Our customers wrap pallets on the warehouse floor, often where no turntable fits and where loads differ every hour. We need a self-propelled pallet wrapping robot: a battery machine that drives round a standing load and winds stretch film on it.

1. Loads: from 800 × 600 mm half pallets upward, sometimes several metres long; film from 100 mm above the floor to 1.8 m. It must follow the load without marks or rails.
2. Film: standard rolls, 500 mm tall, 230 mm across, 76 mm core, 17 kg. Stretch adjustable to at least 250 %. Pull on the load settable from 40 to 100 N.
3. Parked: at most 2.1 m long, 1.35 m wide and 1.1 m high.
4. Mass: at most 400 kg with film, for tail lifts.
5. A 1.8 m load on a 1,200 × 800 mm pallet wrapped up and down within 3 minutes.
6. 80 such loads per charge; recharged within 10 hours from a 230 V socket, without opening the machine.
7. One person leads it from load to load by hand.
8. No fence. If it runs into someone at working speed, it must stop before its hard parts reach them. A wrapping head that comes down on a foot must stop. Stop functions to performance level d.
9. Liftable by truck forks up to 120 × 40 mm, at 320 mm centres.
10. Indoors, level concrete, 5 to 40 °C, dust.
11. 300 a year, at a works cost of 7,500 euros. Tooling money is 30,000 euros in all.
12. We are a steel fabricator with a small machine shop. Our welded frames stray by about a millimetre, and our boring machine takes nothing longer than 1.3 m.

---

**Reaching 1.8 m from under 1.1 m**

The parked height decides the layout. A plain mast under 1.1 m leaves the film 0.7 m short. A telescopic mast reaches, but needs long straight rails, chains and guards, which suits neither our welded frames nor the price. I take one swinging arm, with a parallel link that keeps the wrapping head upright.

The pivot stands 920 mm high. The arm is 1,010 mm between axes and swings from 37° below level to 67° above, which lifts the head 1,010 × (sin 37° + sin 67°) = 1,537 mm. A 500 mm roll then covers 47 to 2,084 mm above the floor. The length also brings the lowered wrist out behind the body, and at 1,150 mm overall the welded arm fits the boring machine.

Head and film weigh about 70 kg, the arm 19 kg. With the arm level that is 70 × 9.81 × 1.01 + 19 × 9.81 × 0.5 = 787 N m, and 628 N m at the bottom. A ball-screw actuator in the column pushes on a lever inside the arm. Its 200 mm stroke and a 127 mm lever give just the 104° I need, so its own end switches limit the swing. At the bottom the lever's effective arm is 127 × cos 52° = 78 mm, so the push is 628 / 0.0781 = 8.0 kN; the actuator is rated at 10 kN. At 5 mm/s a lift takes 40 s. It has a brake and a safety nut.

The head's centre of mass lies about 200 mm behind the wrist, a moment of 137 N m. The link's 48 mm crank has an effective 30 mm at the ends of the swing, so the link carries 4.6 kN. A turnbuckle sets the head plumb.

The arm is two 4 mm S235 sides with a spine and a belly plate between them. At the lever pin it bends at under 30 MPa, and the pin bears on the sides with 8,000 / (2 × 20 × 4) = 50 MPa; the steel yields at 235, so stiffness governs.

**One joint, used three times**

Arm pivot, wrist and kingpin each run in two sealed 6206 bearings, 91 mm over their faces. The pivot is worst: I estimate 7.6 kN on one bearing with the arm down, against about 11 kN static. Welding would spoil the seats, so column and wrist fork are small weldments, bored before they join chassis and head. The arm's hubs are bored after welding. Each shaft is clamped to the near hub and floats in the far one, so the arm's width needs no accuracy.

**Following the load without a steering motor**

A scanner with powered steering would work, but costs a motor, a scanner and its safety proof. I use a 400 mm foam feeler wheel on the steering beam. A spring turns the front wheels toward the load and the feeler turns them away. Running straight, the spring gives 430 N × 62 mm = 27 N m, and the feeler, 300 mm ahead of the kingpin, presses with about 90 N. At a corner the steering swings to its 41° stop: 615 / tan 41° = 707 mm turning radius. A sensor reads an eccentric on the steering lever, so the robot counts corners, slows in them and stops when the load is lost.

One 300 W motor drives both rear wheels through a differential. Rolling takes about 67 N and the film 70 N, so each 125 mm radius wheel needs 8.6 N m of its rated 11. At 160 N of film pull it is 14 N m, within the 30 N m peak.

**Keeping the front wheels down**

With the arm level, the head hangs about 725 mm behind the rear axle and pulls with 500 N m. The two 32 kg batteries sit ahead of it. I also make the floor and front bulkhead of 25 mm plate, about 50 kg: ballast that is structure too, and cheaper than separate weights. I estimate 500 N left on the front wheels. Windows in the rear bulkhead and deck take out some weight again.

**Stretching the film**

One geared roller pair would fix the stretch. Two 350 W gear motors, one per polyurethane roller, make it a setting. Belts of 28:60 and 28:40 teeth turn 5.3 N m into 11.4 N m on the slow roller and 7.6 N m on the fast: 325 N and 216 N at 35 mm radius. At 420 rpm fast and 120 rpm slow the stretch is 250 %.

The head's door carries the idlers that wrap film round the rollers as it shuts, so loading needs no threading between nips. The idler between the rollers takes 2 × 325 = 650 N, so it is steel tube, 30 × 3 mm; the others are aluminium. A sprung dancer measures the pull, from about 25 to 160 N. Each roller hangs in its upper bearing and floats 1.5 mm on the lower stub, which absorbs the frame's error.

**People beside it**

Four polyethylene hoops stand about 290 mm ahead of the tiller's lugs, the first hard parts. They end on two sprung shoes with switches. At a friction of 0.7 I estimate 920 N of braking with the arm low and 590 N with it right up. From 65 and 50 m/min the stops would then be 281 and 254 mm, with 43 ms of delay and the 15 mm to the switch in them. But dust can bring the friction down to 0.5, where the 219 mm of braking in the longer stop become 219 × 0.7 / 0.5 = 307 and the whole stop 369 mm. So a safety controller allows only 55 and 45 m/min, from which I estimate stops of 274 and 278 mm on dust.

Under the head a floating plate has 6 mm of travel. Near the floor the head descends at 5 / 78 × 807 = 52 mm/s, so 43 ms costs 2.2 mm after the switch's 1 mm.

**Skins, wires, assembly**

Injection moulds would eat the tooling money many times over. Shell, panel door and two arm covers are vacuum-formed ABS, 3 mm; most of the rest is laser-cut, folded or turned metal. The charger sits in the chassis side with its inlet outward, so no mains wire runs inside. The 14 mm harness climbs the column and makes one free turn in the arm, which draws in as the arm rises.

Chassis, drive, steering, bumper and electrics go together first, then the shell drops over them. Arm, link, bench-built head and tiller follow. For service, a 12 mm bar locks the raised arm so that the shell can come off. With the head's cap off, each idler comes out when its two screws are drawn.

**Check against the brief**

1. Film height: met, 47 to 2,084 mm. Following small and long loads: to be tested.
2. Roll: fits. Stretch: met by speed; the film's force at that stretch is to be tested. Pull: 25 to 160 N by calculation, to be tested; beside a long load the dancer's full swing stands for only about 120 N.
3. Parked size: met as drawn, 1,850 × 1,185 × 997 mm; the feeler arm's guard and the wider hoops (point 8) must keep within the 165 mm of width left, which is still to be checked.
4. Mass: met, 325 kg, 342 with film.
5. Cycle: with the film lapping by about 150 mm, 1.3 m of lift takes four laps each way; with two more laps each at foot and top that is twelve laps. A lap is about 9.5 m, 4.4 m of it in corners at 40 m/min. With the straights at 65 m/min, or at 50 with the arm above level, it would take 12 s in the mean, and twelve some 145 s; with 55 and 45 m/min allowed they take at most 145 × 65 / 55 = 171 s; to be tested.
6. Charge: at 65 and 50 m/min a load would take 550 W for 145 s, which is 22 Wh. At 55 and 45 m/min it is the same work, about 470 W over 171 s, so 80 % of 2,400 Wh gives 87 loads. That doesn't yet show 80: the 2,400 Wh hold for a slow discharge at room temperature, and at 20 A and 5 °C the batteries may lose more than the 8 % to spare. This must be worked out from their maker's curves, with larger batteries if it falls short, and then tested, as the motors also heat for longer. Recharging 80 Ah at 15 A: 5.3 hours, about 8 with the gel's slow last stage, met.
7. Leading by hand: met, by a tiller with drive buttons, though it steers only 18° to the left and takes 27 / 0.6 = 45 N at the grip to hold straight against the spring.
8. Stopping: on paper it holds straight ahead, on dust too, but there the longer stop leaves only 12 mm, so the stops are to be measured on a dusty floor; a smoother floor needs lower limits, set by a brake test on site. Missed beside the bumper: the feeler arm reaches past its 635 mm of width and has no switch. It needs a sprung, switched guard of its own, whose reach has to be worked out from the same stop and may add to the parked width. The steel chassis also stands 17 mm past the hoops on each side, so they must be widened to cover the body. Foot guard: to be tested. Performance level d: not shown; it must be calculated for each stop function, from switch to brake, with the parts' failure data.
9. Forks: pockets 134 × 42 mm clear at 318 mm centres. The centre of mass lies near the rear fork, so lifting must be tested, with the roll off. The arm must be raised and barred for it, which brings that centre (53 × 1,010 + 19 × 500) × (cos 37° − cos 67°) / 325 = 79 mm forward, between the forks; the robot then stands over 2 m tall.
10. Environment: sealed bearings and batteries; to be tested.
11. Cost: not costed, neither the 7,500 euros a piece nor the 30,000 of tooling, which has to pay for the forming moulds; both need quotes before release. Passive steering, one traction motor, the repeated joint and formed skins serve it.
12. Shop limits: met; arm (1,150 mm) and column (714 mm) fit the boring machine's 1.3 m.

Some weaknesses remain. With no load beside it the robot steers to the right, and only the tiller leads it straight. In a corner the bumper sweeps 1.41 m from the turning centre, so the load needs about 1.5 m of free floor round it; whether your customers have that is still to be asked. The tiller must be folded before the panel door opens.

The model that follows still has the unguarded feeler arm and the narrow hoops. That holds up its release: until the arm has its guard, the hoops cover the body, the stops and the foot guard are tested and performance level d is shown, it must not run among people. Nor may a truck lift it until the lift with the arm up has been tried.

design.py (build123d, millimetres) builds the pieces and their assembly, and ends with product, the parts list, where each made piece names the folder of its shop programs. Its other words: bodies: what moves as one, the first standing still; joins: how the copies of a body hold; joints: a tree, each at 0 in the pose drawn; stops: copies that meet at the end of a range; loops: pins that close a linkage; couples: gears, screws, belts and cables; followers: pushed along until they touch; rolls: how it runs on the floor; springs: their two ends; cables: drawn only; order: each copy with the way it comes from, and how far; show: about six seconds of the product at work; along: threaded on before the wire is fixed; yearly: how many are made in a year; spec: the ratings, loads, sizes and flows of such a product; drives: what moves each axis; tools: tool points with their payload. Part 1 of 5:

FILE: design.py
"""Self-propelled pallet wrapping robot with a swinging arm and a two-motor pre-stretch carriage.

x runs from the bumper to the carriage, y toward the pallet, z up."""
import math
from functools import cache

from build123d import *


def sin(degrees):
    return math.sin(math.radians(degrees))


def cos(degrees):
    return math.cos(math.radians(degrees))


def polar(radius, angle, centre=(0, 0)):
    return centre[0] + radius * cos(angle), centre[1] + radius * sin(angle)


# ---- Shell: a ball on a drafted skirt, with two flat-curved flanks, a sloping face and a bay for the arm
BALL_R, BALL_Z, DRAFT, WALL = 500, 318, 3, 3
FLANK_Y, FLANK_R, FLANK_Z, FLANK_BLEND = 352, 2000, 40, 70
RIM_FRONT_Z, RIM_SIDE_Z, RIM_REAR_Z, RIM_STEP_X = 221, 263, 132, -331
ARCH = [(285, RIM_SIDE_Z), (420, RIM_REAR_Z)]  # corners of the wheel arch
ARCH_R = 85
BAY_Y, BAY_Z, BAY_DROP, BAY_BLEND = 188, 700, 130, 12  # the wall is at BAY_Y at this height; the shelf lies under the arm's axis
SLOT_X, SLOT_Y = (-307, -89), 234  # opening for the column
SCOOP_R, SCOOP_AT = 260, (0, -547, 545)  # finger scoop under the door
BRACKET_T, SHELL_SCREW_Z, SHELL_SCREWS = 5, 287, [(-270, -1), (60, -1), (220, -1), (-40, 1), (220, 1)]  # x and side
LIMITER_T = 1.5  # flange of the steel bush under each of these screws

# ---- Panel door; u runs up the panel's slope
PANEL_SLOPE, PANEL_AT, PANEL_T = 44, (0, -158, 670), 2
DOOR_LIFT, DOOR_RIM, DOOR_BLEND, DOOR_LAP = 3.5, 8, 46, 12  # its skin over the shell's; its rim over the panel
DOOR_EDGE = [(0, 256), (95, 242), (182, 200), (258, 133), (312, 55), (344, -46), (348, -130), (326, -193), (283, -226), (203, -250), (102, -265), (0, -271)]
NOTCH_R, NOTCH_U = 162, -229
OVAL, OVAL_U = (226, 163), 19
KEYPAD_W, KEYPAD_CORNER, KEYPAD_U, KEYPAD_T = 316, 126, (-87, 111), 1
DISPLAYS = [(23, 89, 26, 20), (23, 48, 26, 20), (16, 2, 38, 22)]  # x, u, width, height
STOP_AT, RESET_AT, MAIN_SWITCH_AT, BUTTON_HOLE = (35, -55), (-20, -55), (0, -118), 22.3
HINGE_STUDS = [(x, u) for x in (-45, 45) for u in (135, 165)]
PANEL_STUDS = HINGE_STUDS + [(-175, 20), (175, 20), (-75, -110), (75, -110)]
LOCK_Z, LOCK_HOLE, LOCK_GRIP, LOCK_CAM = 526, 19.5, 15, 30
DOOR_PIVOT, DOOR_SWING, NECK_R, NECK_END = (110, 765), 70, 128, 235  # swan-neck hinge under the shell
HINGE_X, HINGE_T, HINGE_SEAT_T = 70, 4, 3
HINGE_SEAT_X = HINGE_X + 1.6 + HINGE_SEAT_T
HINGE_SEAT_SCREWS = [(x, v) for x in (-55, 55) for v in (-35, 35)]
STRUT_X, STRUT_FOOT, STRUT_HEAD = 57.5, (110, 600.5), polar(45, NECK_END, DOOR_PIVOT)
HEEL_L, HEEL_W, HEEL_ANGLE, HEEL_STOP_R = 38, 16, 10, 32  # the open door lies on its heels, not on the gas spring
DOOR_STOP = polar(HEEL_STOP_R, HEEL_ANGLE - DOOR_SWING - math.degrees(math.asin((HEEL_W / 2 + 5) / HEEL_STOP_R)), DOOR_PIVOT)
NECK_CLIP, DOOR_HARNESS_D = polar(90, NECK_END, DOOR_PIVOT), 10

# ---- Chassis
PLATE, FLOOR_T, DECK_T = 6, 25, 8  # floor and front bulkhead are of one plate, to keep the front wheels loaded with the arm level
FLOOR_Z, DECK_Z = 26, 262
DECK_TOP = DECK_Z + DECK_T
BOX_X, BOX_Y, BULKHEAD_X, FLOOR_END = (-300, 110), 335, -166, -10
TAIL_X, TAIL_Y = 375, 260
POCKET_W, POCKET_H, POCKET_WALL, POCKET_X = 140, 45, 3, (-258, 60)  # channels with the deck for their roof: 42 clear, for forks up to 40 thick
BULKHEAD_WINDOW, DECK_WINDOW, WINDOW_R = (440, 120), (100, 240), 20  # inside the tail, and under the batteries
SIDE_PLUGS = [(x, z) for x in (-125, -68) for z in (76, 174)]  # spare M6 threads in the near side, blanked flush
POCKET_Z = DECK_Z - POCKET_H
AXLE_X, WHEEL_D, WHEEL_W, WHEEL_Y = 245, 250, 70, 265  # WHEEL_Y: its inner face
AXLE_Z = WHEEL_D / 2
AXLE_BOLTS = [(x, z) for x in (-42, 42) for z in (-22, 22)]
AXLE_FLANGE, AXLE_SLOT, PACKER_T = (110, 66), 44.4, 2  # the packers are 1 to 3 thick, to suit the welded tail
FLANGE_Y = TAIL_Y - PLATE - PACKER_T
HUB_WASHER_T = 4
TRACTION_MOTOR = (-62, 52)  # from the axle

# ---- Steering, tiller and feeler
KING_X, STEER_RIGHT, STEER_LEFT = -370, 41, 18  # further left, the feeler wheel would meet the bumper
HEAD_Z, HEAD_FLANGE, HEAD_BOLT_R = 226, 12, 50
BEAM_Z, BEAM_T, FORK_Y = 204, 10, 88
CASTOR_D, CASTOR_HUB = 200, 60
LEVER_R, LEVER_T, SPRING_POST, SPRING_Z = 80, 8, (-300, -285), 358
LEVER_RIM, LEVER_OFF, STEERING_SENSOR_AT = 60, 4, (64, 110)  # the lever's rim is an eccentric; its sensor stands at this radius and angle
POST_D, POST_NECK, PIN_NECK = 20, 14, 5.4  # where the springs hook on
BUFFER_D, BUFFER_L, BUFFER_STUD, BUFFER_Z, BUFFER_Y = 40, 20, 8, 198, (270, -170)  # they catch the sprung steering when the tiller is let go
STEM_R, STEM_X, STEM_Z, STEM_ARC, STEM_FOOT = 680, -220, 285, 62, 125
STEM_W, STEM_D, STEM_WALL = 50, 30, 2
TILLER_Z, TILLER_FOLD, TILLER_LUG_T, TILLER_BUSH, TILLER_STOP = 170, 55, 10, 14, 12
CATCH_PIN, CATCH_STROKE, CATCH_THREAD, CATCH_NUT = 8, 12, (16, 1.5, 26), (24, 8)  # index plunger; its thread's size, pitch and length; its nut's flats and height
CATCH_AT = polar((STEM_D / 2 + CATCH_PIN / 2 + 1) / sin(TILLER_FOLD / 2), TILLER_FOLD / 2 - 90, (STEM_X, TILLER_Z))  # 1 clear of the stem's foot, upright and folded
RETURN_FOOT, RETURN_X, RETURN_LUG = (STEM_X, TILLER_Z - 60), -50, (18, 25, 8)  # a gas spring stands the tiller up; its lugs' width, reach and thickness
POD_W, POD_H, POD_L, POD_T, POD_BACK_T, POD_CAP, POD_BUTTON_X = 100, 60, 105, 2, 3, 10, 16
GRIP_D, GRIP_RADII, GRIP_ANGLE, GRIP_ENDS, GRIP_AT = 22, (230, 71), 18, (4, 10), (-5, -8)  # an oval of two radii
GRIP_STRAIGHT = 35  # between them, for the bender's clamp
FEELER_AT, FEELER_D, FEELER_W, FEELER_Z = (-211, 640), 400, 100, 125
FEELER_TUBE, FEELER_RUN, FEELER_RISE = (50, 30, 2.5), (-425, -220, -115, 45), 63  # kinks, from the spindle
FEELER_BOLTS, SPINDLE_TOP, CLAMP_D, CLAMP_SCREWS = (-400, -340), 395, 40, (36, 52)
SLEEVE_D, SLEEVE_WALL, SLEEVE_HOLE = 17.2, 2.9, 17.5  # 3/8 inch pipe

# ---- Bumper: four springy hoops on two swinging shoes; a push from the front or from a side swings at least one shoe onto its switch
HOOP_D, HOOP_WALL, HOOP_R, HOOP_X, HOOP_END, HOOP_Z, HOOPS = 25, 1.5, 305, -587, -260, 95, 4
HOOP_SCREWS_X, HOOP_PLUG_L = (-296, -272), 48
SHOE_PIVOT, SHOE_PIN, SHOE_HUB, SHOE_SWING, HORN_R = (-226, 205), 16, (25, 60), 6, 20
SHOE_GROOVE = (14, 8.4)  # in the pivot pin, for its set screw
BUMPER_ROD, SWITCH_Y, SWITCH_LUG_Z = (237, 65), 258, 115
SWITCH_NOSE, SWITCH_HOLES = 19.5, [(-10, 45), (10, 45)]

# ---- Column, arm and lift
PIVOT, ARM_Y, ARM_L, ARM_DOWN, ARM_UP = (-240, 920), 288, 1010, 37, 67
WRIST = polar(ARM_L, -ARM_DOWN, PIVOT)
COLUMN_X, COLUMN_HALF, HEAD_R = (-280, -100), 45, 64
COLUMN_BACK_Z, COLUMN_BACK_SCREWS = (280, 640), (310, 610)
COLUMN_THROAT = [(50, -90), (30, -168), (COLUMN_X[1] - PIVOT[0], -271)]  # from the pivot; its slope stays a finger's 25 under the lowered arm
ARM_SENSOR_AT, ARM_SENSOR_L = (37, -72), 45  # from the pivot; the arm's far side covers it until the arm is just over level
BEACON_Z, BEACON_HOLES = 795, 72
BELLY = (260, -28)  # where the arm is deepest
FRAME_R, FRAME_HALF, FRAME_T, SPINE_T, SPINE_NOSE, SPINE_END = 70, 47, 4, 3, 70, ARM_L - 40
BELLY_RUN = (50, 630)  # along the lower edge from the belly
COVER_R, COVER_HALF, COVER_EDGE, STRIP_W, STRIP_T = 76.5, 65, 10, 20, 5
COVER_POSTS = [(226, 25), (520, -50), (880, -30)]
ARM_WINDOWS = [(400, 530), (630, 700), (800, 820)]  # the first gives a spanner room at the link's turnbuckle
HARNESS_D, ARM_CLIPS, COLUMN_CLIPS, COLUMN_LANE = 14, [(580, -1), (750, -1)], (460, 812), -30
LOOP_AT, LOOP_R = (340, -12), 66  # the harness makes one free turn in the arm; it draws in to R 50 as the arm goes up
B6206, B6004, B6000, B608 = (30, 62, 16, 40), (20, 42, 12, 27), (10, 26, 8, 15.1), (8, 22, 7, 12.5)  # bore, outside, width, inner ring
SEAT_GRIP, LIGHT_GRIP = 0.01, 0.02  # bearing seats are K7 in steel and N7 in aluminium
BOSS_D, BOSS_BORE, BEARING_PROUD = 75, 37, 0.5
BOSS_WINDOW, BOSS_FLOOR, BOSS_TURN = 30, 10, 40  # for the link: width, distance from the axis, and angle from the crank
HUB_D, HUB_END, HUB_WALL, SHAFT_HEAD = 50, 60, 5, 40
BEARING_SPAN = 2 * (COLUMN_HALF + BEARING_PROUD)
CRANK_R, CRANK_ANGLE = 48, 90 + (ARM_UP - ARM_DOWN) / 2  # of the levelling link, square to the arm at half height
CRANK = polar(CRANK_R, CRANK_ANGLE)
CRANK_PIN, LINK_T, LINK_HUB, LINK_BUSH = 16, 10, (28, BOSS_WINDOW - 1), 12
CRANK_PAD_T, CRANK_PAD_ARC, CRANK_SCREW = 12, 36, (6, 80)  # with the pads a crank pin bears over 30 mm
TURNBUCKLE, TURNBUCKLE_L = (16, 24, 75), 220  # thread, flats and length of its sleeve; length over its weld ends
LIFT_STROKE, LIFT_PIN, FLAG_L, FLAG_T = 200, 20, 30, 4
LIFT_LEVER = LIFT_STROKE / 2 / sin((ARM_UP + ARM_DOWN) / 2)  # the actuator's end switches stop the arm at both ends of its range
LIFT_HEAD = polar(LIFT_LEVER, -(ARM_UP + ARM_DOWN) / 2, PIVOT)
LIFT_FOOT = (LIFT_HEAD[0], 420)

# ---- Carriage, in its own frame: X from its back, Y from the roll's side, Z from its underside
CARRIAGE_AT, CAP_SIZE, CAP_T = (645, -45, 30), (298, 380, 630), 1.5
FACET = [(265, 0), (298, 88)]
BASE_T, TOP_Z, BACK_T, BACK_X, WALL_X = 6, 550, 4, 2, 215
TOP_FACE, MID_Z = TOP_Z + BASE_T, (BASE_T + TOP_Z) / 2
CAP_RIM, CAP_NOTCH_Z, CAP_NOTCH_Y = TOP_Z - 1, 586, 334
CAP_SCREWS, CAP_SCREW_Z = [(65, 0), (50, CAP_SIZE[1]), (215, CAP_SIZE[1])], TOP_FACE + 10
POST_AT, POST = (102, 11.5), 20
TOP_SCREWS = [(19, 45), (19, 157), (19, 290), (80, 361), (150, 361)]
GUSSET, GUSSET_Z = (110, 130), (145, 340)  # behind the wrist's cheeks
GUARD, GUARD_SCREWS = [(0, 0), (180, 0), (180, 16)], [(14, 35), (14, 521), (POST_AT[0], 130), (POST_AT[0], 420)]
GATE, GATE_T, GATE_HINGE, GATE_SWING, RIB_T = [(230, 0), *FACET, (298, 300)], 1.5, (283, 345), 90, 5
GATE_LIP = (261, 318)  # ends 5 from the lip idler, out of the film's way
GATE_HEEL, WASHER_T = 27, 1.6
END_PLAY, PIN_L = 2, 20  # the gate hangs between welded faces
GATE_STOP = (GATE_HINGE[0] - GATE_HEEL, GATE_HINGE[1] - 11)
RIB_Z = (BASE_T + WASHER_T, TOP_Z - END_PLAY - WASHER_T - RIB_T)
LATCH_ALONG, LATCH_SIZE, LATCH_OFF, LATCH_TRAVEL, LATCH_BOLT, LATCH_PIN_FROM = 26, (30, 92), 209, 7, 12, 27
LATCH_PIN_L, LATCH_BEVEL, LATCH_SLOT = 37, 35, 2  # the bolts ride up on the plates, and drop in however hard the gate is pushed home
ROLL_AT, FILM_D, FILM_L, FILM_Z, CORE_D = (166, -137), 230, 500, 17, 76
ROLLERS = {"slow": (197, 100), "fast": (197, 218)}
ROLLER_D, ROLLER_TUBE, ROLLER_Z = 70, (60, 2), (15, 530)
ROLLER_FLOAT, ROLLER_SHOULDER = 1.5, 26  # a roller hangs in its upper bearing; the lower one floats on its stub by what the welded frame strays
ROLLER_NECK_Z, HOUSING_PILOT, HOUSING_FLANGE = TOP_FACE - B6004[2], 48, (ROLLER_D - 1, 10)  # the upper bearing ends flush with the top plate
BELT_PITCH, BELT_W, MOTOR_TEETH, ROLLER_TEETH, BELT_TEETH = 5, 15, 28, {"slow": 60, "fast": 40}, {"slow": 90, "fast": 80}  # HTD 5M
PULLEY_Z, PULLEY_L, PULLEY_BORE, MOTOR_BOLT_R, HOUSING_BOLT_R = TOP_FACE + 17, 28, 14, 34, 29
MOTOR_D, MOTOR_L, MOTOR_PILOT = 80, 230, 40
IDLER_TUBE, ENTRY_IDLER = (25, 2), (204, 15)
MIDDLE_TUBE = (30, 3)  # steel: between the rollers the film pulls it with 650 N; it bows 0.25, and tilts its bearings by 5 minutes
IDLER_PLAY, AXLE_SCREW, AXLE_WAY = 0.5, (5, 16), 11.5  # each idler runs on a through axle, and comes out sideways when its two screws are drawn
EXIT_IDLER = (236, 358)  # keeps the film's wrap on the dancer the same round a pallet; the slots beside it are 14, over 120 from any nip (ISO 13857)
LIP_IDLER, LIP_LUG_W = (243, 320), 20  # on the gate: beside a long load the film leaves almost straight back, and runs on this idler
GATE_FINGERS = [(206.5, 230, 26), (311, 245, 20)]  # radius and angle about the hinge, and width: closing the gate wraps the film round both rollers
MIDDLE_IDLER, FIRST_IDLER = [polar(radius, angle, GATE_HINGE) for radius, angle, _ in GATE_FINGERS]
GATE_IDLERS = [MIDDLE_IDLER, FIRST_IDLER, LIP_IDLER]
DANCER_AT, DANCER_ARM, DANCER_ANGLE, DANCER_SWING, CAM_R, CAM_T = (165, 275), 58, 53, 25, 45, 12
DANCER_POST, SENSOR_X, CAM_PIN_ANGLE = (45, DANCER_AT[1] + CAM_R), 112, 60
DANCER_POST_D, DANCER_SPRING_Z = 16, TOP_Z + 34.5
TONGUE_D, SOLE_RIM = 110, 2  # the sole stands out beyond the carriage's steel all round
SOLE_GAP, SOLE_T, SOLE_PINS, SOLE_SWITCHES = 6, 3, [(30, 45), (205, -12), (196, 360), (30, 350)], [(128, 22), (135, 335)]
WALL_CLIP, STRIP_AT, TERMINAL_STRIP = (73, 262), (66, 305), (100, 30, 16, 88)
GATE_MAGNET_AT, GATE_SWITCH_AT, GATE_SWITCH = (238, 565), (236, 27), (36, 14, 14, 24)
PHOTOCELL, PHOTOCELL_AIM, PHOTOCELL_KNEE, PHOTOCELL_WAY = (46, 22, 16, 34), 40, (62, 528), 95
PHOTOCELL_LEGS, PHOTOCELL_T, PHOTOCELL_ALONG, PHOTOCELL_BOLTS = (46, 58), 3, 32, (-38, -18)  # its bracket, from the knee

# ---- Electrics
BATTERY, BATTERY_X, BATTERY_Y, TRAY_T = (172, 330, 220), (-141, 31), -35, 3
TIE_X = (BATTERY_X[0] - 111, BATTERY_X[1] + 111)
RACK_X, RACK_Y, RACK_TOP, RACK_T, RACK_BOLTS = 190, (-240, 160), 555, 5, (-200, -40, 120)
CONTROLLER, CONTACTOR, FUSE_BLOCK, SAFETY_CONTROLLER, BATTERY_PLUG = (130, 100, 45), (56, 50, 55), (100, 70, 38), (100, 80, 45), (70, 36, 20)
RACK_UNITS = {"traction": (CONTROLLER, (-150, 385)), "first contactor": (CONTACTOR, (-20, 495)), "second contactor": (CONTACTOR, (-20, 410)),
              "fuses": (FUSE_BLOCK, (-150, 495)), "safety": (SAFETY_CONTROLLER, (92, 380))}
LIFT_BOARD_AT, BATTERY_PLUG_AT = (95, 495), (-115, 535)
POLE_D, POLE_H, POLE_Y, POLE_FUSE_H = 18, 8, 125, 30
CHARGER, CHARGER_AT = (105, 62, 210), (-70, 120)  # in the far side of the chassis, with its inlet outward
CONTROL_BOARD, CONTROL_BOARD_U, MOTOR_BOARD, BOARD_T, BOARD_INSET = (120, 80), 45, (120, 90), 1.6, 5
MOTOR_PLUGS = {"supply": (-45, -27), "motor": (31, -20), "bus": (-35, 39), "encoder": (4, 39), "sensor 1": (26, 39), "sensor 2": (40, 39)}
CONTROL_PLUGS, PLUG_HIGH = {"harness": (-30, -32), "buttons": (30, 32), "keypad": (-52, 10)}, 9
GROMMETS = {"Sensor": (12, 8, BASE_T), "Pod": (20, 15, POD_BACK_T), "Deck": (25, 19, DECK_T), "Lead": (16, 10, DECK_T),
            "Column": (40, 32, PLATE), "Carriage": (30, 24, BACK_T), "Photocell": (14, 8, BACK_T)}  # hole, bore, plate
ROLLER_BOARDS_AT, BOARD_POST = [(85, 205), (215, 205)], 11

# ---- Frames
PANEL = Plane(PANEL_AT, x_dir=(1, 0, 0), z_dir=(0, -sin(PANEL_SLOPE), cos(PANEL_SLOPE)))
BAY = Plane((0, BAY_Y, BAY_Z), x_dir=(1, 0, 0), z_dir=(0, -cos(DRAFT), -sin(DRAFT)))  # z points into the shell
ARM = Plane((PIVOT[0], ARM_Y, PIVOT[1]), x_dir=(cos(ARM_DOWN), 0, -sin(ARM_DOWN)), z_dir=(0, -1, 0))
STEERING = Pos(KING_X, 0, 0) * Rot(0, 0, -STEER_RIGHT)
POD = Plane((STEM_X + STEM_R * (1 - cos(STEM_ARC)), 0, STEM_Z + STEM_R * sin(STEM_ARC)), x_dir=(0, -1, 0), z_dir=(sin(STEM_ARC), 0, cos(STEM_ARC)))
FEELER = Pos(*FEELER_AT, 0) * Rot(0, 0, 90)
CARRIAGE = Pos(*CARRIAGE_AT)
BELLY_SLOPE = math.degrees(math.atan2(-BELLY[1], ARM_L - BELLY[0]))
BELLY_EDGE = Pos(*BELLY) * Rot(0, 0, BELLY_SLOPE) * Pos(0, -FRAME_R)
FACET_ANGLE = math.degrees(math.atan2(FACET[1][1] - FACET[0][1], FACET[1][0] - FACET[0][0]))
LATCH_FACE = Plane((*polar(LATCH_ALONG, FACET_ANGLE, FACET[0]), MID_Z), x_dir=(*polar(1, FACET_ANGLE), 0), z_dir=(*polar(1, FACET_ANGLE - 90), 0))
X, Y, Z = Vector(1, 0, 0), Vector(0, 1, 0), Vector(0, 0, 1)
LOW = (Align.CENTER, Align.CENTER, Align.MIN)
SIDES = (-1, 1)


# ======================================================================================================= helpers
def at(point, axis=Z, x=None):
    """A place whose z runs along axis."""
    axis = Vector(axis).normalized()
    x = Vector(x) if x is not None else (X if abs(axis.X) < 0.9 else Y)
    return Plane(Vector(point), x_dir=x - axis * x.dot(axis), z_dir=axis).location


def lengthwise(y):
    """For a plate drawn in x and z; its thickness runs from y toward -y."""
    return Plane.XZ.offset(-y).location


def crosswise(x):
    """For a plate drawn in y and z; its thickness runs from x toward +x."""
    return Plane.YZ.offset(x).location


def spot(place, *point):
    return (place * Pos(*point)).position


def way(place, *direction):
    return spot(place, *direction) - spot(place, 0, 0)


def in_arm(point):
    """A point (x, z) of the side view in the arm's frame."""
    local = ARM.to_local_coords(Vector(point[0], ARM_Y, point[1]))
    return local.X, local.Y


def in_steering(x, y):
    local = spot(STEERING.inverse(), x, y)
    return local.X, local.Y


def on_flank(x, z, side, grow=0):
    """A place on the shell's flank, z outward."""
    lean = math.degrees(math.asin((z - FLANK_Z) / (FLANK_R + grow)))
    return at((x, side * (FLANK_Y - FLANK_R + (FLANK_R + grow) * cos(lean)), z), (0, side * cos(lean), sin(lean)), (-side, 0, 0))


def corners(size, inset, centre=(0, 0)):
    return [(centre[0] + a * (size[0] / 2 - inset), centre[1] + b * (size[1] / 2 - inset)) for a in SIDES for b in SIDES]


def about(centre, points):
    return [(centre[0] + x, centre[1] + y) for x, y in points]


def ring_of(radius, count, start=0, centre=(0, 0)):
    return [polar(radius, start + 360 * k / count, centre) for k in range(count)]


def outline(*points):
    """Adds a polygon to the sketch."""
    Polygon(*points, align=None)


def span(x0, x1, y0, y1, radius=0, mode=Mode.ADD):
    """Adds a rectangle to the sketch, or cuts it."""
    with Locations(((x0 + x1) / 2, (y0 + y1) / 2)):
        if radius:
            RectangleRounded(abs(x1 - x0), abs(y1 - y0), radius, mode=mode)
        else:
            Rectangle(abs(x1 - x0), abs(y1 - y0), mode=mode)


def bar(a, b, width, mode=Mode.ADD):
    """Adds a round-ended bar from a to b to the sketch, or cuts it as a slot."""
    with Locations(((a[0] + b[0]) / 2, (a[1] + b[1]) / 2)):
        SlotCenterToCenter(math.dist(a, b), width, rotation=math.degrees(math.atan2(b[1] - a[1], b[0] - a[0])), mode=mode)


def discs(d, *points, mode=Mode.ADD):
    with Locations(*points):
        Circle(d / 2, mode=mode)


def holes(d, *points):
    discs(d, *points, mode=Mode.SUBTRACT)


def block(x0, x1, y0, y1, z0, z1, mode=Mode.ADD):
    with Locations(((x0 + x1) / 2, (y0 + y1) / 2, (z0 + z1) / 2)):
        Box(abs(x1 - x0), abs(y1 - y0), abs(z1 - z0), mode=mode)


def rod(d, length, *places, mode=Mode.ADD):
    """Adds cylinders that rise from the places."""
    with Locations(*(places or [Pos()])):
        Cylinder(d / 2, length, align=LOW, mode=mode)


def drill(d, depth, *places, point=False):
    """Cuts holes into the face at each place, against its z; with point, a blind one ends in the drill's point."""
    tip = d / 2 / math.tan(math.radians(59)) if point else 0
    profile = Face(Wire.make_polygon([(0, 0, 0), (d / 2, 0, 0), (d / 2, 0, -depth), (0, 0, -depth - tip)]))
    add([Solid.revolve(profile, 360, Axis.Z).moved(place) for place in places], mode=Mode.SUBTRACT)


def tapped(size, depth, *places):
    """Blind threads, plain at the major diameter, with the core hole drilled four pitches deeper."""
    drill(size - PITCH[size], depth + 4 * PITCH[size], *places, point=True)
    drill(size, depth, *places)


def turned(*points, mode=Mode.ADD):
    """Revolves the half section through the points (diameter, z) about z."""
    revolve(Face(Wire.make_polygon([(d / 2, 0, z) for d, z in points])), Axis.Z, mode=mode)


def strip(points, thickness, radius):
    """Section of a folded sheet: the points are its outside corners, and it turns left at each."""
    outer = [Vector(p) for p in points]
    left = [(b - a).normalized().rotate(Axis.Z, 90) for a, b in zip(outer, outer[1:])]
    inner = [p + (u + v) * (thickness / (1 + u.dot(v))) for p, u, v in zip(outer, left[:1] + left, left + left[-1:])]
    with BuildSketch() as section:
        with BuildLine():
            FilletPolyline(*outer, radius=radius + thickness)
            FilletPolyline(*inner, radius=radius)
            Line(outer[0], inner[0])
            Line(outer[-1], inner[-1])
        make_face()
    return section.sketch


def flange(a, b, thickness, radius, profile, sheet=Plane.XY):
    """Folds a flange up from the edge a to b of a sheet that lies to its left. profile: its corners, (from a, height outside)."""
    start, end, up = sheet.from_local_coords(Vector(a)), sheet.from_local_coords(Vector(b)), sheet.z_dir
    along, setback = (end - start).normalized(), radius + thickness
    edge = Face(Wire.make_polygon([start, end, end + up * thickness, start + up * thickness]))
    add(Solid.revolve(edge, 90, Axis(start + up * setback, -along)))
    foot = start + along.cross(up) * setback
    points = [(0, setback), *profile, ((end - start).length, setback)]
    extrude(Face(Wire.make_polygon([foot + along * s + up * h for s, h in points])), thickness, dir=up.cross(along))


def square_flange(a, b, thickness, radius, height, sheet=Plane.XY):
    flange(a, b, thickness, radius, [(0, height), (math.dist(a, b), height)], sheet)


def box_section(width, height, wall):
    with BuildSketch() as section:
        RectangleRounded(width, height, wall + 1)
        RectangleRounded(width - 2 * wall, height - 2 * wall, 1, mode=Mode.SUBTRACT)
    return section.sketch


# ================================================================================================ standard parts
PITCH = {3: 0.5, 4: 0.7, 5: 0.8, 6: 1, 8: 1.25, 10: 1.5, 12: 1.75}
CLEAR = {3: 3.4, 4: 4.5, 5: 5.5, 6: 6.6, 8: 9, 10: 11, 12: 13.5}
FLATS = {3: 5.5, 4: 7, 5: 8, 6: 10, 8: 13, 10: 16, 12: 18}
CLIP_LEGS = 2.6


def hexagon(flats, z0, z1, mode=Mode.ADD):
    corner = flats / 2 / cos(30)
    extrude(Face(Wire.make_polygon([(*p, z0) for p in ring_of(corner, 6)])), z1 - z0, dir=Z, mode=mode)


def shank(size, length):
    turned((0, 0), (size, 0), (size, 0.6 - length), (size - 1.2, -length), (0, -length))


@cache
def make_button_screw(size, length):  # ISO 7380
    head, high, key = {4: (7.6, 2.2, 2.5), 5: (9.5, 2.75, 3), 6: (10.5, 3.3, 4), 8: (14, 4.4, 5), 10: (17.5, 5.5, 6)}[size]
    with BuildPart() as screw:
        turned((0, 0), (head, 0), (head, 0.15 * high), (0.91 * head, 0.4 * high), (0.45 * head, high), (0, high))
        shank(size, length)
        hexagon(key, 0.4 * high, high, Mode.SUBTRACT)
    return screw.part


@cache
def make_cap_screw(size, length):  # ISO 4762
    head, key = {3: (5.5, 2.5), 4: (7, 3), 5: (8.5, 4), 6: (10, 5), 8: (13, 6), 10: (16, 8), 12: (18, 10)}[size]
    with BuildPart() as screw:
        rod(head, size)
        shank(size, length)
        hexagon(key, size / 2, size, Mode.SUBTRACT)
    return screw.part


@cache
def make_bolt(size, length):  # ISO 4017 and 4014
    with BuildPart() as bolt:
        hexagon(FLATS[size], 0, {5: 3.5, 8: 5.3, 10: 6.4}[size])
        shank(size, length)
    return bolt.part


@cache
def make_countersunk_screw(size, length):  # ISO 10642
    with BuildPart() as screw:
        turned((0, 0), (2.24 * size, 0), (size, -0.62 * size), (0, -0.62 * size))
        shank(size, length)
        hexagon({5: 3, 8: 5}[size], -0.4 * size, 0, Mode.SUBTRACT)
    return screw.part


def countersink(size, *places):
    """For an ISO 10642 head."""
    cone = Face(Wire.make_polygon([(0, 0, 0), (1.12 * size, 0, 0), (0, 0, -1.12 * size)]))
    add([Solid.revolve(cone, 360, Axis.Z).moved(place) for place in places], mode=Mode.SUBTRACT)


@cache
def make_set_screw(size, length):  # ISO 4026
    with BuildPart() as screw:
        shank(size, length)
        hexagon(size / 2, -0.6 * size, 0, Mode.SUBTRACT)
    return screw.part


# ISO 7379: thread and its length, neck and its length, head and its height, socket
SHOULDER = {6: (5, 9.5, 3.86, 2.4, 10, 4.5, 2.4)}


@cache
def make_shoulder_screw(d, length):
    """ISO 7379; the shoulder is f9, and its end is on z = 0."""
    size, run, neck, free, head, high, socket = SHOULDER[d]
    top, crown, edge, lead, ground = length + high, 0.04 * head, 0.03 * d, 0.6 * PITCH[size], d - 0.04
    with BuildPart() as screw:
        turned((0, top), (head - 2 * crown, top), (head, top - crown), (head, length), (0.94 * d, length), (0.94 * d, length - 2), (ground, length - 2),
               (ground, edge), (d - 2 * edge, 0), (neck, 0), (neck, -free), (size, -free), (size, lead - run), (size - 2 * lead, -run), (0, -run))
        hexagon(d / 2, top - socket, top, Mode.SUBTRACT)
    return screw.part


@cache
def make_nut(size):  # ISO 4032
    return make_panel_nut(size, FLATS[size], {5: 4.7, 8: 6.8}[size])


@cache
def make_lock_nut(size):  # ISO 7040
    metal, high = {5: (4.7, 6.2), 6: (5.2, 7), 8: (6.8, 9.2), 10: (8.4, 11.4)}[size]
    with BuildPart() as nut:
        hexagon(FLATS[size], 0, metal)
        turned((0, metal), (0.94 * FLATS[size], metal), (0.8 * FLATS[size], high), (0, high))
        rod(size, high, mode=Mode.SUBTRACT)
    return nut.part


@cache
def make_ring(bore, outside, length):
    """Washers, shims and spacer sleeves."""
    with BuildPart() as ring:
        turned((bore, 0), (outside, 0), (outside, length), (bore, length))
    return ring.part


@cache
def make_grommet(hole, bore, plate):
    """The plate lies from z = 0 up."""
    lip = hole + 3
    with BuildPart() as grommet:
        turned((bore, -2), (hole, -2), (lip, -0.5), (lip, 0), (hole, 0), (hole, plate), (lip, plate), (lip, plate + 0.5), (hole, plate + 2), (bore, plate + 2))
    return grommet.part


@cache
def make_pin(d, length):
    """Dowels, studs and plungers."""
    with BuildPart() as pin:
        turned((0, 0), (d - 0.8, 0), (d, 0.4), (d, length - 0.4), (d - 0.8, length), (0, length))
    return pin.part


@cache
def make_spring_pin():  # grooved pin with neck, DIN 1469 8 x 40
    with BuildPart() as pin:
        turned((0, 0), (7, 0), (8, 0.5), (8, 32), (PIN_NECK, 33), (PIN_NECK, 36), (8, 37), (8, 39.5), (7, 40), (0, 40))
    return pin.part


def make_cross_pin():  # slotted spring pin, ISO 8752 4 x 30
    with BuildPart() as pin:
        turned((2.4, 0), (3.2, 0), (4, -0.75), (4, -29.25), (3.2, -30), (2.4, -30))
        block(-0.24, 0.24, 0, 3, -30, 0, Mode.SUBTRACT)
    return pin.part


@cache
def make_clip(d):
    """Nylon P-clip; the cable runs along y over the origin, the screw is at +x."""
    band, end = 1.2, clip_leg(d) + 5
    loop, bend, upper = (d + band) / 2, 1 + band / 2, CLIP_LEGS - band / 2
    fall = math.degrees(math.asin((clip_eye(d) - upper - bend) / (loop + bend)))
    knee = (loop + bend) * cos(fall)
    with BuildPart() as clip:
        with BuildLine(Plane.XZ) as path:
            Line((end, band / 2), (0, band / 2))
            CenterArc((0, clip_eye(d)), loop, -90, -270 - fall)
            CenterArc((knee, upper + bend), bend, 180 - fall, 90 + fall)
            Line((knee, upper), (end, upper))
        with BuildSketch(Plane((end, 0, band / 2), x_dir=Y, z_dir=-X)):
            Rectangle(10, band)
        sweep(path=path.line)
        drill(4.4, CLIP_LEGS, Pos(clip_leg(d), 0, CLIP_LEGS))
        fillet(clip.edges().filter_by(Axis.Z).group_by(Axis.X)[-1], 4)
    return clip.part


def clip_leg(d):
    """From the cable to the screw."""
    return d / 2 + 8


def clip_eye(d):
    """The cable's height."""
    return d / 2 + 1.2


@cache
def make_limiter():
    """Flanged bush that takes a screw's load past the shell's wall."""
    with BuildPart() as bush:
        turned((CLEAR[5], -WALL), (8, -WALL), (8, 0), (16, 0), (16, LIMITER_T), (CLEAR[5], LIMITER_T))
    return bush.part


@cache
def make_threaded_rod(size, length):
    with BuildPart() as stud:
        shank(size, length)
    return stud.part


@cache
def make_standoff(size, length):
    """Hexagon standoff with a stud below and a thread above."""
    with BuildPart() as post:
        hexagon(FLATS[size], 0, length)
        shank(size, size + 1)
        drill(size, length - 1, Pos(0, 0, length))
    return post.part


@cache
def make_key(width, length):  # DIN 6885 A, standing along z, its height along x
    with BuildPart() as key:
        with BuildSketch(Plane.YZ):
            SlotOverall(length, width, rotation=90)
        extrude(amount=width)
    return key.part


def keyway(width, length, radius, depth, z):
    """Cuts the seat of a parallel key into a shaft, at +x."""
    add(make_key(width, length).moved(Pos(radius - depth, 0, z)), mode=Mode.SUBTRACT)


@cache
def make_inner_ring(bearing):
    return make_ring(bearing[0], bearing[3], bearing[2])


@cache
def make_outer_ring(bearing):
    """With its balls and seals."""
    _, outside, width, inner = bearing
    rim = outside - 0.12 * (outside - inner) - 1
    with BuildPart() as ring:
        turned((inner + 0.2, 0.3), (rim, 0.3), (rim, 0), (outside, 0), (outside, width), (rim, width), (rim, width - 0.3), (inner + 0.2, width - 0.3))
    return ring.part


@cache
def make_dancer_bush():
    with BuildPart() as bush:
        turned((12.1, -BASE_T), (14, -BASE_T), (14, 0), (20, 0), (20, 1.5), (12.1, 1.5))
    return bush.part


@cache
def make_buffer():  # rubber buffer, type D, with an M8 stud
    with BuildPart() as buffer:
        rod(BUFFER_D, BUFFER_L)
        shank(BUFFER_STUD, 10)
    return buffer.part


# ================================================================================================== bought units
def make_transaxle():
    """Differential case, axle tubes and mounting flanges."""
    x, y = AXLE_FLANGE[0] / 2, AXLE_FLANGE[1] / 2
    with BuildPart() as case:
        with BuildSketch():
            Circle(72)
            bar((0, 0), TRACTION_MOTOR, 104)
        extrude(amount=45, both=True)
        fillet(case.edges().filter_by(lambda e: abs(e.center().Z) > 44), 4)
        turned((0, -WHEEL_Y), (44, -WHEEL_Y), (44, -100), (58, -45), (58, 45), (44, 100), (44, WHEEL_Y), (0, WHEEL_Y))
        for side in SIDES:
            block(-x, x, -y, y, side * (FLANGE_Y - 14), side * FLANGE_Y)
            drill(8, 14, *[at((*p, side * FLANGE_Y), Z * side) for p in AXLE_BOLTS])
            drill(25.1, WHEEL_Y - 30, at((0, 0, side * WHEEL_Y), Z * side))
    return case.part


def make_traction_motor():
    """With its spring-applied brake, encoder and terminal box."""
    with BuildPart() as motor:
        turned((0, 0), (100, 0), (100, 10), (96, 10), (96, 140), (100, 140), (100, 150), (87, 150), (87, 186), (0, 186))
        block(-20, 20, 40, 62, 95, 135)
    return motor.part


@cache
def make_half_shaft():
    """z = 0 is the wheel's inner face."""
    with BuildPart() as shaft:
        turned((0, 31 - WHEEL_Y), (25, 31 - WHEEL_Y), (25, 8), (19.98, 8), (19.98, 65), (0, 65))
        keyway(6, 40, 10, 3.5, 36)
        drill(8, 20, Pos(0, 0, 65))
    return shaft.part


@cache
def make_wheel_disc():
    with BuildPart() as disc:
        turned((20, 8), (44, 8), (44, 56), (188, 56), (188, 4), (200, 4), (200, 68), (192, 68), (186, 62), (60, 64), (46, 66), (20, 66))
        block(0, 12.8, -3, 3, 8, 66, Mode.SUBTRACT)  # keyway, DIN 6885
    return disc.part


@cache
def make_tyre():
    blocks = 36
    with BuildPart() as tyre:
        turned((200, 0), (232, 0), (246, 5), (WHEEL_D, 14), (WHEEL_D, WHEEL_W - 14), (246, WHEEL_W - 5), (232, WHEEL_W), (200, WHEEL_W))
        for z in (22, 46):
            turned((WHEEL_D - 8, z), (WHEEL_D + 2, z), (WHEEL_D + 2, z + 2), (WHEEL_D - 8, z + 2), mode=Mode.SUBTRACT)
        for z, turn in ((4, 5), (35, 0), (WHEEL_W - 4, 5)):
            with Locations((0, 0, z)), PolarLocations(WHEEL_D / 2, blocks, turn):
                Box(7, 5, 38 if turn else 24, mode=Mode.SUBTRACT)
    return tyre.part


@cache
def make_castor_centre():
    with BuildPart() as centre:
        turned((52, 1), (62, 1), (62, 26), (164, 26), (164, 5), (178, 5), (178, 55), (164, 55), (164, 34), (62, 34), (62, 59), (52, 59))
    return centre.part


@cache
def make_castor_tread():
    with BuildPart() as tread:
        turned((178, 5), (194, 5), (CASTOR_D, 9), (CASTOR_D, 51), (194, 55), (178, 55))
    return tread.part


@cache
def make_wheel_bearings(bore, outside, length):
    """A wheel's two sealed bearings and the spacer between them."""
    rim = bore + 7
    with BuildPart() as bearings:
        turned((bore, 0), (rim, 0), (rim, 1), (outside, 1), (outside, 15), (rim, 15), (rim, length - 15), (outside, length - 15),
               (outside, length - 1), (rim, length - 1), (rim, length), (bore, length))
    return bearings.part


def make_feeler_hub():
    with BuildPart() as hub:
        turned((42, 1), (56, 1), (56, 41), (164, 41), (164, 10), (176, 10), (176, 80), (164, 80), (164, 49), (56, 49), (56, 89), (42, 89))
        with Locations((0, 0, 45)), PolarLocations(55, 8):
            Box(58, 5, 64)
    return hub.part


def make_feeler_tyre():
    with BuildPart() as tyre:
        with BuildSketch(Plane.XZ) as section:
            span(88, FEELER_D / 2, 45 - FEELER_W / 2, 45 + FEELER_W / 2)
            fillet(section.vertices().group_by(Axis.X)[-1], 28)
            chamfer(section.vertices().group_by(Axis.X)[0], 15)
        revolve(axis=Axis.Z)
    return tyre.part


RAM_L = 310


def make_actuator():
    """Ball-screw actuator: rear eye on the origin, its pin along y, motor and brake toward -x. Its tube leaves a finger's 25 to the arm's sides."""
    wide = COLUMN_HALF - PLATE - 0.5
    with BuildPart() as body:
        with BuildSketch(Plane.XY.offset(22)):
            bar((-60, 0), (0, 0), 66)
        extrude(amount=55)
        rod(44, 330, Pos(0, 0, 22))
        rod(60, 135, Pos(-60, 0, 77))
        rod(56, 38, Pos(-60, 0, 212))
        rod(40, 2 * wide, at((0, -wide, 0), Y))
        block(-18, 18, -25, 25, 0, 22)
        drill(LIFT_PIN + 0.2, 2 * wide, at((0, wide, 0), Y))
        drill(30.1, 352 + RAM_L - (LIFT_HEAD[1] - LIFT_FOOT[1]), Pos(0, 0, 352))  # the stroke ends with the arm down
    return body.part


def make_actuator_rod():
    """The eye is on the origin."""
    with BuildPart() as ram:
        rod(30, RAM_L - 40, Pos(0, 0, -RAM_L))
        hexagon(30, -40, -30)
        rod(20, 20, Pos(0, 0, -30))
        rod(38, 32, at((0, -16, 0), Y))
        drill(LIFT_PIN + 0.2, 32, at((0, 16, 0), Y))
    return ram.part


@cache
def make_gear_motor():
    """Planetary gear motor with an encoder."""
    with BuildPart() as motor:
        turned((0, -MOTOR_L), (44, -MOTOR_L), (44, 20 - MOTOR_L), (MOTOR_D - 2, 20 - MOTOR_L), (MOTOR_D - 2, -62), (MOTOR_D, -62), (MOTOR_D, 0),
               (MOTOR_PILOT, 0), (MOTOR_PILOT, 3), (0, 3))
        drill(PULLEY_BORE + 0.1, 33, Pos(0, 0, 3))
        drill(5, 12, *[Pos(*p) for p in ring_of(MOTOR_BOLT_R, 4, 45)])
    return motor.part


@cache
def make_motor_shaft():
    seat = PULLEY_Z - TOP_Z
    with BuildPart() as shaft:
        turned((0, -30), (PULLEY_BORE, -30), (PULLEY_BORE, 3.5), (18, 3.5), (18, seat), (PULLEY_BORE - 0.02, seat),
               (PULLEY_BORE - 0.02, seat + PULLEY_L - 0.5), (0, seat + PULLEY_L - 0.5))
        keyway(5, 16, PULLEY_BORE / 2, 3, seat + 11)
        drill(5, 12, Pos(0, 0, seat + PULLEY_L - 0.5))
    return shaft.part


def pitch_radius(teeth):
    return teeth * BELT_PITCH / math.tau


def belt_centres(roller):
    small, large = pitch_radius(MOTOR_TEETH), pitch_radius(ROLLER_TEETH[roller])
    free = BELT_TEETH[roller] * BELT_PITCH - math.pi * (small + large)
    return (free + math.sqrt(free ** 2 - 8 * (large - small) ** 2)) / 4


def motor_at(roller):
    return ROLLERS[roller][0] - belt_centres(roller), ROLLERS[roller][1]


@cache
def make_pulley(teeth):  # HTD 5M, keyway to DIN 6885
    tips = pitch_radius(teeth) - 0.57
    with BuildPart() as pulley:
        with BuildSketch(Plane.XY.offset(9.5)):
            Circle(tips)
            with PolarLocations(tips - 0.6, teeth):
                Circle(1.55, mode=Mode.SUBTRACT)
        extrude(amount=BELT_W + 2)
        rod(2 * tips + 5, 1.5, Pos(0, 0, 8), Pos(0, 0, PULLEY_L - 1.5))
        rod(27, 8)
        rod(PULLEY_BORE, PULLEY_L, mode=Mode.SUBTRACT)
        block(0, 9.3, -2.5, 2.5, 0, PULLEY_L, Mode.SUBTRACT)
    return pulley.part


def make_belt(roller):
    """The motor's pulley is on the origin, the roller's along +x."""
    centres, radii = belt_centres(roller), [pitch_radius(MOTOR_TEETH), pitch_radius(ROLLER_TEETH[roller])]
    lean = 90 + math.degrees(math.asin((radii[1] - radii[0]) / centres))

    def runs(grow):
        return [(polar(radii[0] + grow, s * lean), polar(radii[1] + grow, s * lean, (centres, 0))) for s in SIDES]

    with BuildPart() as belt:
        with BuildSketch():
            for grow, mode in ((1.17, Mode.ADD), (-0.57, Mode.SUBTRACT)):
                (a, b), (c, d) = runs(grow)
                with BuildLine():
                    Line(a, b)
                    ThreePointArc(b, (centres + radii[1] + grow, 0), d)
                    Line(d, c)
                    ThreePointArc(c, (-radii[0] - grow, 0), a)
                make_face(mode=mode)
            for a, b in runs(-0.57):
                step = (Vector(b) - Vector(a)).normalized()
                discs(3, *[Vector(a) + step * s for s in range(15, int(math.dist(a, b)) - 18, BELT_PITCH)])
        extrude(amount=BELT_W / 2, both=True)
    return belt.part


@cache
def make_battery():
    """With two M8 terminals toward +y and -y."""
    with BuildPart() as battery:
        with BuildSketch():
            RectangleRounded(*BATTERY[:2], 6)
        extrude(amount=BATTERY[2])
        rod(POLE_D, POLE_H, *[Pos(0, s * POLE_Y, BATTERY[2]) for s in SIDES])
        drill(8, 14, *[Pos(0, s * POLE_Y, BATTERY[2] + POLE_H) for s in SIDES])
    return battery.part


@cache
def make_pole_boot():
    """Covers a terminal and its lug."""
    grip = POLE_D - 0.6
    with BuildPart() as boot:
        turned((grip, 0), (28, 0), (28, 14), (14, 24), (14, 30), (8.4, 30), (8.4, 21), (grip, 14))
    return boot.part


def make_pole_fuse():
    """Screwed onto the plus terminal, under its own cover."""
    with BuildPart() as fuse:
        with BuildSketch(Plane.XY.offset(1)):
            RectangleRounded(32, 32, 5)
        extrude(amount=POLE_FUSE_H - 1)
        rod(POLE_D + 1, POLE_H, mode=Mode.SUBTRACT)
        rod(8, 10, Pos(0, 0, POLE_H - 10))
    return fuse.part


@cache
def make_case(length, width, height):
    """Controller, contactor, fuse block or battery plug, with a lug at each end."""
    with BuildPart() as case:
        with BuildSketch():
            RectangleRounded(length + 32, width, 4)
            holes(CLEAR[5], *case_holes(length))
        extrude(amount=3)
        with BuildSketch():
            RectangleRounded(length, width, 4)
        extrude(amount=height)
    return case.part


def case_holes(length):
    return [(s * (length / 2 + 9), 0) for s in SIDES]


def make_charger():
    """Its flange lies on z = 0, and carries an IEC 60320 inlet with a fuse drawer."""
    wide, high, deep = CHARGER
    with BuildPart() as charger:
        with BuildSketch():
            RectangleRounded(wide + 32, high + 14, 4)
            holes(CLEAR[5], *case_holes(wide))
        extrude(amount=3)
        with BuildSketch():
            RectangleRounded(wide, high, 4)
        extrude(amount=-deep)
        with Locations((0, -high / 2, -deep / 2 - 15)), GridLocations(10, 1, 9, 1):
            Box(5, 16, deep - 30, mode=Mode.SUBTRACT)
        with BuildSketch(Plane.XY.offset(3)):
            outline((-12.3, 3.3), (-12.3, -8.3), (-7.3, -13.3), (7.3, -13.3), (12.3, -8.3), (12.3, 3.3))
        extrude(amount=-16.5, mode=Mode.SUBTRACT)
        for x, y in ((-7, -3), (7, -3), (0, -7)):
            block(x - 1, x + 1, y - 2, y + 2, -14, 1.5)
        block(-12, 12, 6.2, 14.2, 2.5, 3, Mode.SUBTRACT)
    return charger.part


@cache
def make_limit_switch():
    """The plunger's tip is on the origin."""
    with BuildPart() as switch:
        block(-15, 15, -8, 8, SWITCH_NOSE, SWITCH_NOSE + 40)
        rod(11, 8, Pos(0, 0, SWITCH_NOSE - 8))
        rod(7.1, 20, Pos(0, 0, SWITCH_NOSE - 8), mode=Mode.SUBTRACT)
        drill(CLEAR[4], 16, *[at((x, 8, z), Y) for x, z in SWITCH_HOLES])
    return switch.part


def make_sensor_block(length, width, height, pitch):
    """Photocell, gate switch or terminal strip, with two holes along z."""
    with BuildPart() as sensor:
        with BuildSketch():
            RectangleRounded(length, width, 2)
            holes(CLEAR[4], (-pitch / 2, 0), (pitch / 2, 0))
        extrude(amount=height)
    return sensor.part


def make_gate_magnet():
    with BuildPart() as magnet:
        block(-6, 14, -6, 6, 0, 12)
        drill(4, 10, at((0, 0, 0), -Z))
    return magnet.part


@cache
def make_cam_sensor():
    """M12 analogue proximity sensor."""
    with BuildPart() as sensor:
        rod(12, 58, Pos(0, 0, -28))
        hexagon(17, 0, 4)
    return sensor.part


def make_arm_sensor():
    """M12 flush proximity switch."""
    with BuildPart() as sensor:
        shank(12, ARM_SENSOR_L)
    return sensor.part

def make_tiller_catch():
    """Body of the index plunger."""
    size, _, length = CATCH_THREAD
    with BuildPart() as body:
        turned((0, 0), (size - 2, 0), (size, 1), (size, length), (0, length))
        hexagon(19, length, length + 8)
        drill(CATCH_PIN + 0.1, length + 8, Pos(0, 0, length + 8))
    return body.part


def make_catch_pin():
    """With its knob, which a quarter turn parks in the drawn-back place."""
    seat = CATCH_THREAD[2] + 8
    with BuildPart() as plunger:
        turned((0, -CATCH_STROKE), (CATCH_PIN - 1.6, -CATCH_STROKE), (CATCH_PIN, 0.8 - CATCH_STROKE), (CATCH_PIN, seat), (18, seat), (18, seat + 12), (31, seat + 17),
               (31, seat + 22), (24, seat + 25), (0, seat + 25))
    return plunger.part


@cache
def make_button_body(collar):
    """For a 22.3 hole, the contacts behind the panel."""
    with BuildPart() as button:
        turned((0, -38), (20, -38), (20, -16), (22, -16), (22, 0), (29.5, 0), (29.5, collar - 1), (27.5, collar), (0, collar))
    return button.part


@cache
def make_button_cap():
    with BuildPart() as cap:
        turned((0, 0), (23, 0), (23, 2), (21, 3), (0, 3))
    return cap.part


def make_mushroom():
    with BuildPart() as head:
        turned((0, 0), (20, 0), (20, 9), (40, 11), (40, 20), (34, 24), (0, 26))
    return head.part


def make_main_switch():
    with BuildPart() as switch:
        with BuildSketch():
            RectangleRounded(28, 28, 3)
        extrude(amount=2)
        turned((0, -30), (20, -30), (20, -16), (22, -16), (22, 0), (19, 0), (19, 4), (0, 4))
        block(-1.5, 1.5, -8, 8, 4, 7)
    return switch.part


def make_keypad():
    """Membrane keypad with embossed keys."""
    low, high = KEYPAD_U
    middle = (low + high) / 2
    keys = [(x, u) for x in (-108, 105) for u in range(-69, 70, 26)] + [(x, u) for x in (-64, 63) for u in range(-69, 95, 26)]
    with BuildPart() as keypad:
        with BuildSketch() as face:
            with BuildLine():
                for s in SIDES:
                    ThreePointArc((s * KEYPAD_CORNER, low), (s * KEYPAD_W / 2, middle), (s * KEYPAD_CORNER, high))
                for u in KEYPAD_U:
                    Line((-KEYPAD_CORNER, u), (KEYPAD_CORNER, u))
            make_face()
            fillet(face.vertices(), 8)
            holes(BUTTON_HOLE, STOP_AT, RESET_AT)
            for x, u, w, h in DISPLAYS:
                span(x - w / 2, x + w / 2, u - h / 2, u + h / 2, mode=Mode.SUBTRACT)
        extrude(amount=KEYPAD_T)
        with BuildSketch(Plane.XY.offset(KEYPAD_T)):
            with Locations(*keys):
                RectangleRounded(22, 20, 3)
            discs(12, *[(-22, u) for u in (-8, 24, 56, 88)])
        extrude(amount=0.6)
    return keypad.part


@cache
def make_display(width, height):
    with BuildPart() as display:
        Box(width, height, KEYPAD_T + 0.3, align=LOW)
    return display.part


def make_beacon_base():
    feet = [(0, s * BEACON_HOLES / 2) for s in SIDES]
    with BuildPart() as base:
        with BuildSketch():
            Circle(30)
            bar(*feet, 14)
            holes(CLEAR[4], *feet)
        extrude(amount=4)
        rod(60, 16)
        drill(52, 6, Pos(0, 0, 16))
    return base.part


def make_beacon_lens():
    with BuildPart() as lens:
        rod(58, 22)
        rod(52, 5, Pos(0, 0, -5))
        with Locations((0, 0, 22)):
            Sphere(29, arc_size1=0, align=LOW)
    return lens.part


def make_lock_barrel():
    with BuildPart() as barrel:
        turned((13.1, -LOCK_GRIP + 0.2), (19, -LOCK_GRIP + 0.2), (19, 0), (23, 0), (23, 1.5), (20, 2.5), (13.1, 2.5))
    return barrel.part


def make_lock_plug():
    """Ends in a square for the cam."""
    with BuildPart() as plug:
        rod(13, LOCK_GRIP + 2.5, Pos(0, 0, -LOCK_GRIP))
        block(-1, 1, -4, 4, -4, 2.5, Mode.SUBTRACT)
        block(-3.5, 3.5, -3.5, 3.5, -LOCK_GRIP - 1.8, -LOCK_GRIP)
        drill(4, 9, at((0, 0, -LOCK_GRIP - 1.8), -Z))
    return plug.part


@cache
def make_panel_nut(size, flats, high):
    with BuildPart() as nut:
        hexagon(flats, 0, high)
        rod(size, high, mode=Mode.SUBTRACT)
    return nut.part


STRUT_L = 185


def strut_eye(x, toward):
    """Its pin is along z."""
    rod(12, 6, Pos(x, 0, -3))
    block(x, x + 13 * toward, -4.8, 4.8, -3, 3)
    rod(10.8, 3, at((x + 13 * toward, 0, 0), X * toward))
    drill(6.1, 6, Pos(x, 0, 3))


@cache
def make_gas_spring():
    """Its eye is on the origin, and the rod leaves toward +x."""
    with BuildPart() as tube:
        rod(15, 90, at((16, 0, 0), X))
        for end, radius in ((0, 3), (-1, 1.5)):
            fillet(tube.faces().sort_by(Axis.X)[end].edges(), radius)
        with Locations(at((97, 0, 0), X)):
            Torus(8.1, 1.2, mode=Mode.SUBTRACT)
        drill(6.2, 84, at((106, 0, 0), X))
        strut_eye(0, 1)
    return tube.part


@cache
def make_gas_spring_rod():
    """Right out."""
    with BuildPart() as ram:
        rod(6, 85, at((STRUT_L - 16, 0, 0), -X))
        strut_eye(STRUT_L, -1)
    return ram.part


@cache
def make_latch():
    """Flush slam latch that clips into the door; its bolt leaves toward +y."""
    w, h = LATCH_SIZE
    with BuildPart() as latch:
        with BuildSketch():
            RectangleRounded(w, h, 4)
        extrude(amount=2)
        block(2 - w / 2, w / 2 - 2, 3 - h / 2, h / 2 - 3, -LATCH_BOLT - 8, 0)
        block(1.5 - w / 2, w / 2 - 1.5, -15, 15, -GATE_T - 2, -GATE_T)  # barbs
        block(4 - w / 2, w / 2 - 4, 8 - h / 2, h / 2 - 8, -LATCH_BOLT - 6.2, 2, Mode.SUBTRACT)
        drill(8.2, 10, at((0, h / 2, -LATCH_BOLT), Y))
    return latch.part


@cache
def make_latch_slider():
    w, h = LATCH_SIZE
    with BuildPart() as bolt:
        block(4.2 - w / 2, w / 2 - 4.2, 8 + LATCH_TRAVEL - h / 2, h / 2 - 8, -LATCH_BOLT - 6.1, 0.5)
        block(7 - w / 2, w / 2 - 7, -22, 22, -6, 0.5, Mode.SUBTRACT)
        drill(8.1, h / 2 - 8 - LATCH_PIN_FROM, at((0, h / 2 - 8, -LATCH_BOLT), Y))
    return bolt.part


def make_film():
    with BuildPart() as film:
        turned((CORE_D + 16, 0), (FILM_D - 8, 0), (FILM_D, 4), (FILM_D, FILM_L - 4), (FILM_D - 8, FILM_L), (CORE_D + 16, FILM_L))
    return film.part


# ================================================================================================ shell and door
@cache
def dome(grow):
    """The body's outer form, grown all round; the sloping face lies where the door's skin leaves it room."""
    low = RIM_REAR_Z - 30
    with BuildPart() as body:
        with BuildSketch(Plane.YZ):
            with BuildLine():
                ball = CenterArc((0, BALL_Z), BALL_R + grow, DRAFT, 90 - DRAFT)
                waist = ball @ 0
                Polyline(waist, (waist.X + (waist.Y - low) * sin(DRAFT) / cos(DRAFT), low), (0, low), ball @ 1)
            make_face()
        revolve(axis=Axis.Z)
        with BuildSketch(Plane.YZ):
            discs(2 * (FLANK_R + grow), (FLANK_R - FLANK_Y, FLANK_Z))
            discs(2 * (FLANK_R + grow), (FLANK_Y - FLANK_R, FLANK_Z), mode=Mode.INTERSECT)
        extrude(amount=2 * BALL_R, both=True, mode=Mode.INTERSECT)
        flanks = body.faces().filter_by(GeomType.CYLINDER)
        fillet([e for f in flanks for e in f.edges() if e.center().Z > low + 1], FLANK_BLEND + grow)
        split(bisect_by=PANEL.offset(DOOR_RIM - DOOR_LIFT + grow), keep=Keep.BOTTOM)
        fillet(body.faces().filter_by(PANEL)[0].edges(), DOOR_BLEND - DOOR_LIFT + grow)
    return body.part


@cache
def hull(grow):
    """The dome with the bay for the arm and the finger scoop."""
    with BuildPart() as bay:
        with BuildSketch(ARM.offset(-200)):
            span(-300, ARM_L + 200, grow - BAY_DROP, 500)
        extrude(amount=400)
        split(bisect_by=BAY.offset(-grow), keep=Keep.BOTTOM)
        wall = bay.faces().filter_by(BAY)[0]
        fillet(wall.edges().sort_by(Axis(ARM.origin, ARM.y_dir))[0], BAY_BLEND - grow)
    with BuildPart() as body:
        add(dome(grow))
        add(bay.part, mode=Mode.SUBTRACT)
        cut = [e for f in body.faces() if bay.part.distance_to(f.position_at(0.5, 0.5)) < 0.01 and f.geom_type in (GeomType.PLANE, GeomType.CYLINDER)
               and f.center().Y > BAY_Y - 10 and abs(f.normal_at().Y) + abs(f.normal_at().X) > 0.5 for e in f.edges()]
        fillet([e for e in cut if sum(e.is_same(other) for other in cut) == 1], BAY_BLEND + grow)
        with Locations(SCOOP_AT):
            Sphere(SCOOP_R - grow, rotation=(0, 0, -90), mode=Mode.SUBTRACT)
    return body.part


def door_outline(inset=0):
    """Seen square to the panel."""
    edge = [Vector(p) for p in DOOR_EDGE + [(-x, u) for x, u in DOOR_EDGE[-2:0:-1]]]
    inward = [(b - a).normalized().rotate(Axis.Z, -90) for a, b in zip(edge[-1:] + edge, edge[1:] + edge[:1])]
    with BuildSketch() as face:
        with BuildLine():
            Spline(*[p + n * inset for p, n in zip(edge, inward)], periodic=True)
        make_face()
        holes(2 * (NOTCH_R + inset), (0, NOTCH_U - NOTCH_R))
        fillet(face.vertices().filter_by(lambda v: v.Y < 0), 25)
    return face.sketch


def rim_offcut():
    """What is trimmed from the shell's lower edge, in the side view."""
    far = BALL_R + 50
    with BuildSketch() as offcut:
        outline((-far, 0), (far, 0), (far, RIM_REAR_Z), *ARCH[::-1], (RIM_STEP_X, RIM_SIDE_Z), (RIM_STEP_X, RIM_FRONT_Z), (-far, RIM_FRONT_Z))
        fillet(offcut.vertices().filter_by(lambda v: ARCH[0][0] - 1 < v.X < far - 1), ARCH_R)
        fillet(offcut.vertices().filter_by(lambda v: abs(v.X - RIM_STEP_X) < 1), 6)
    return offcut.sketch


SHELL_HOLES = [(10, on_flank(x, SHELL_SCREW_Z, side)) for x, side in SHELL_SCREWS] + [(CLEAR[6], BAY * at((*p, 0), -Z)) for p in HINGE_SEAT_SCREWS]
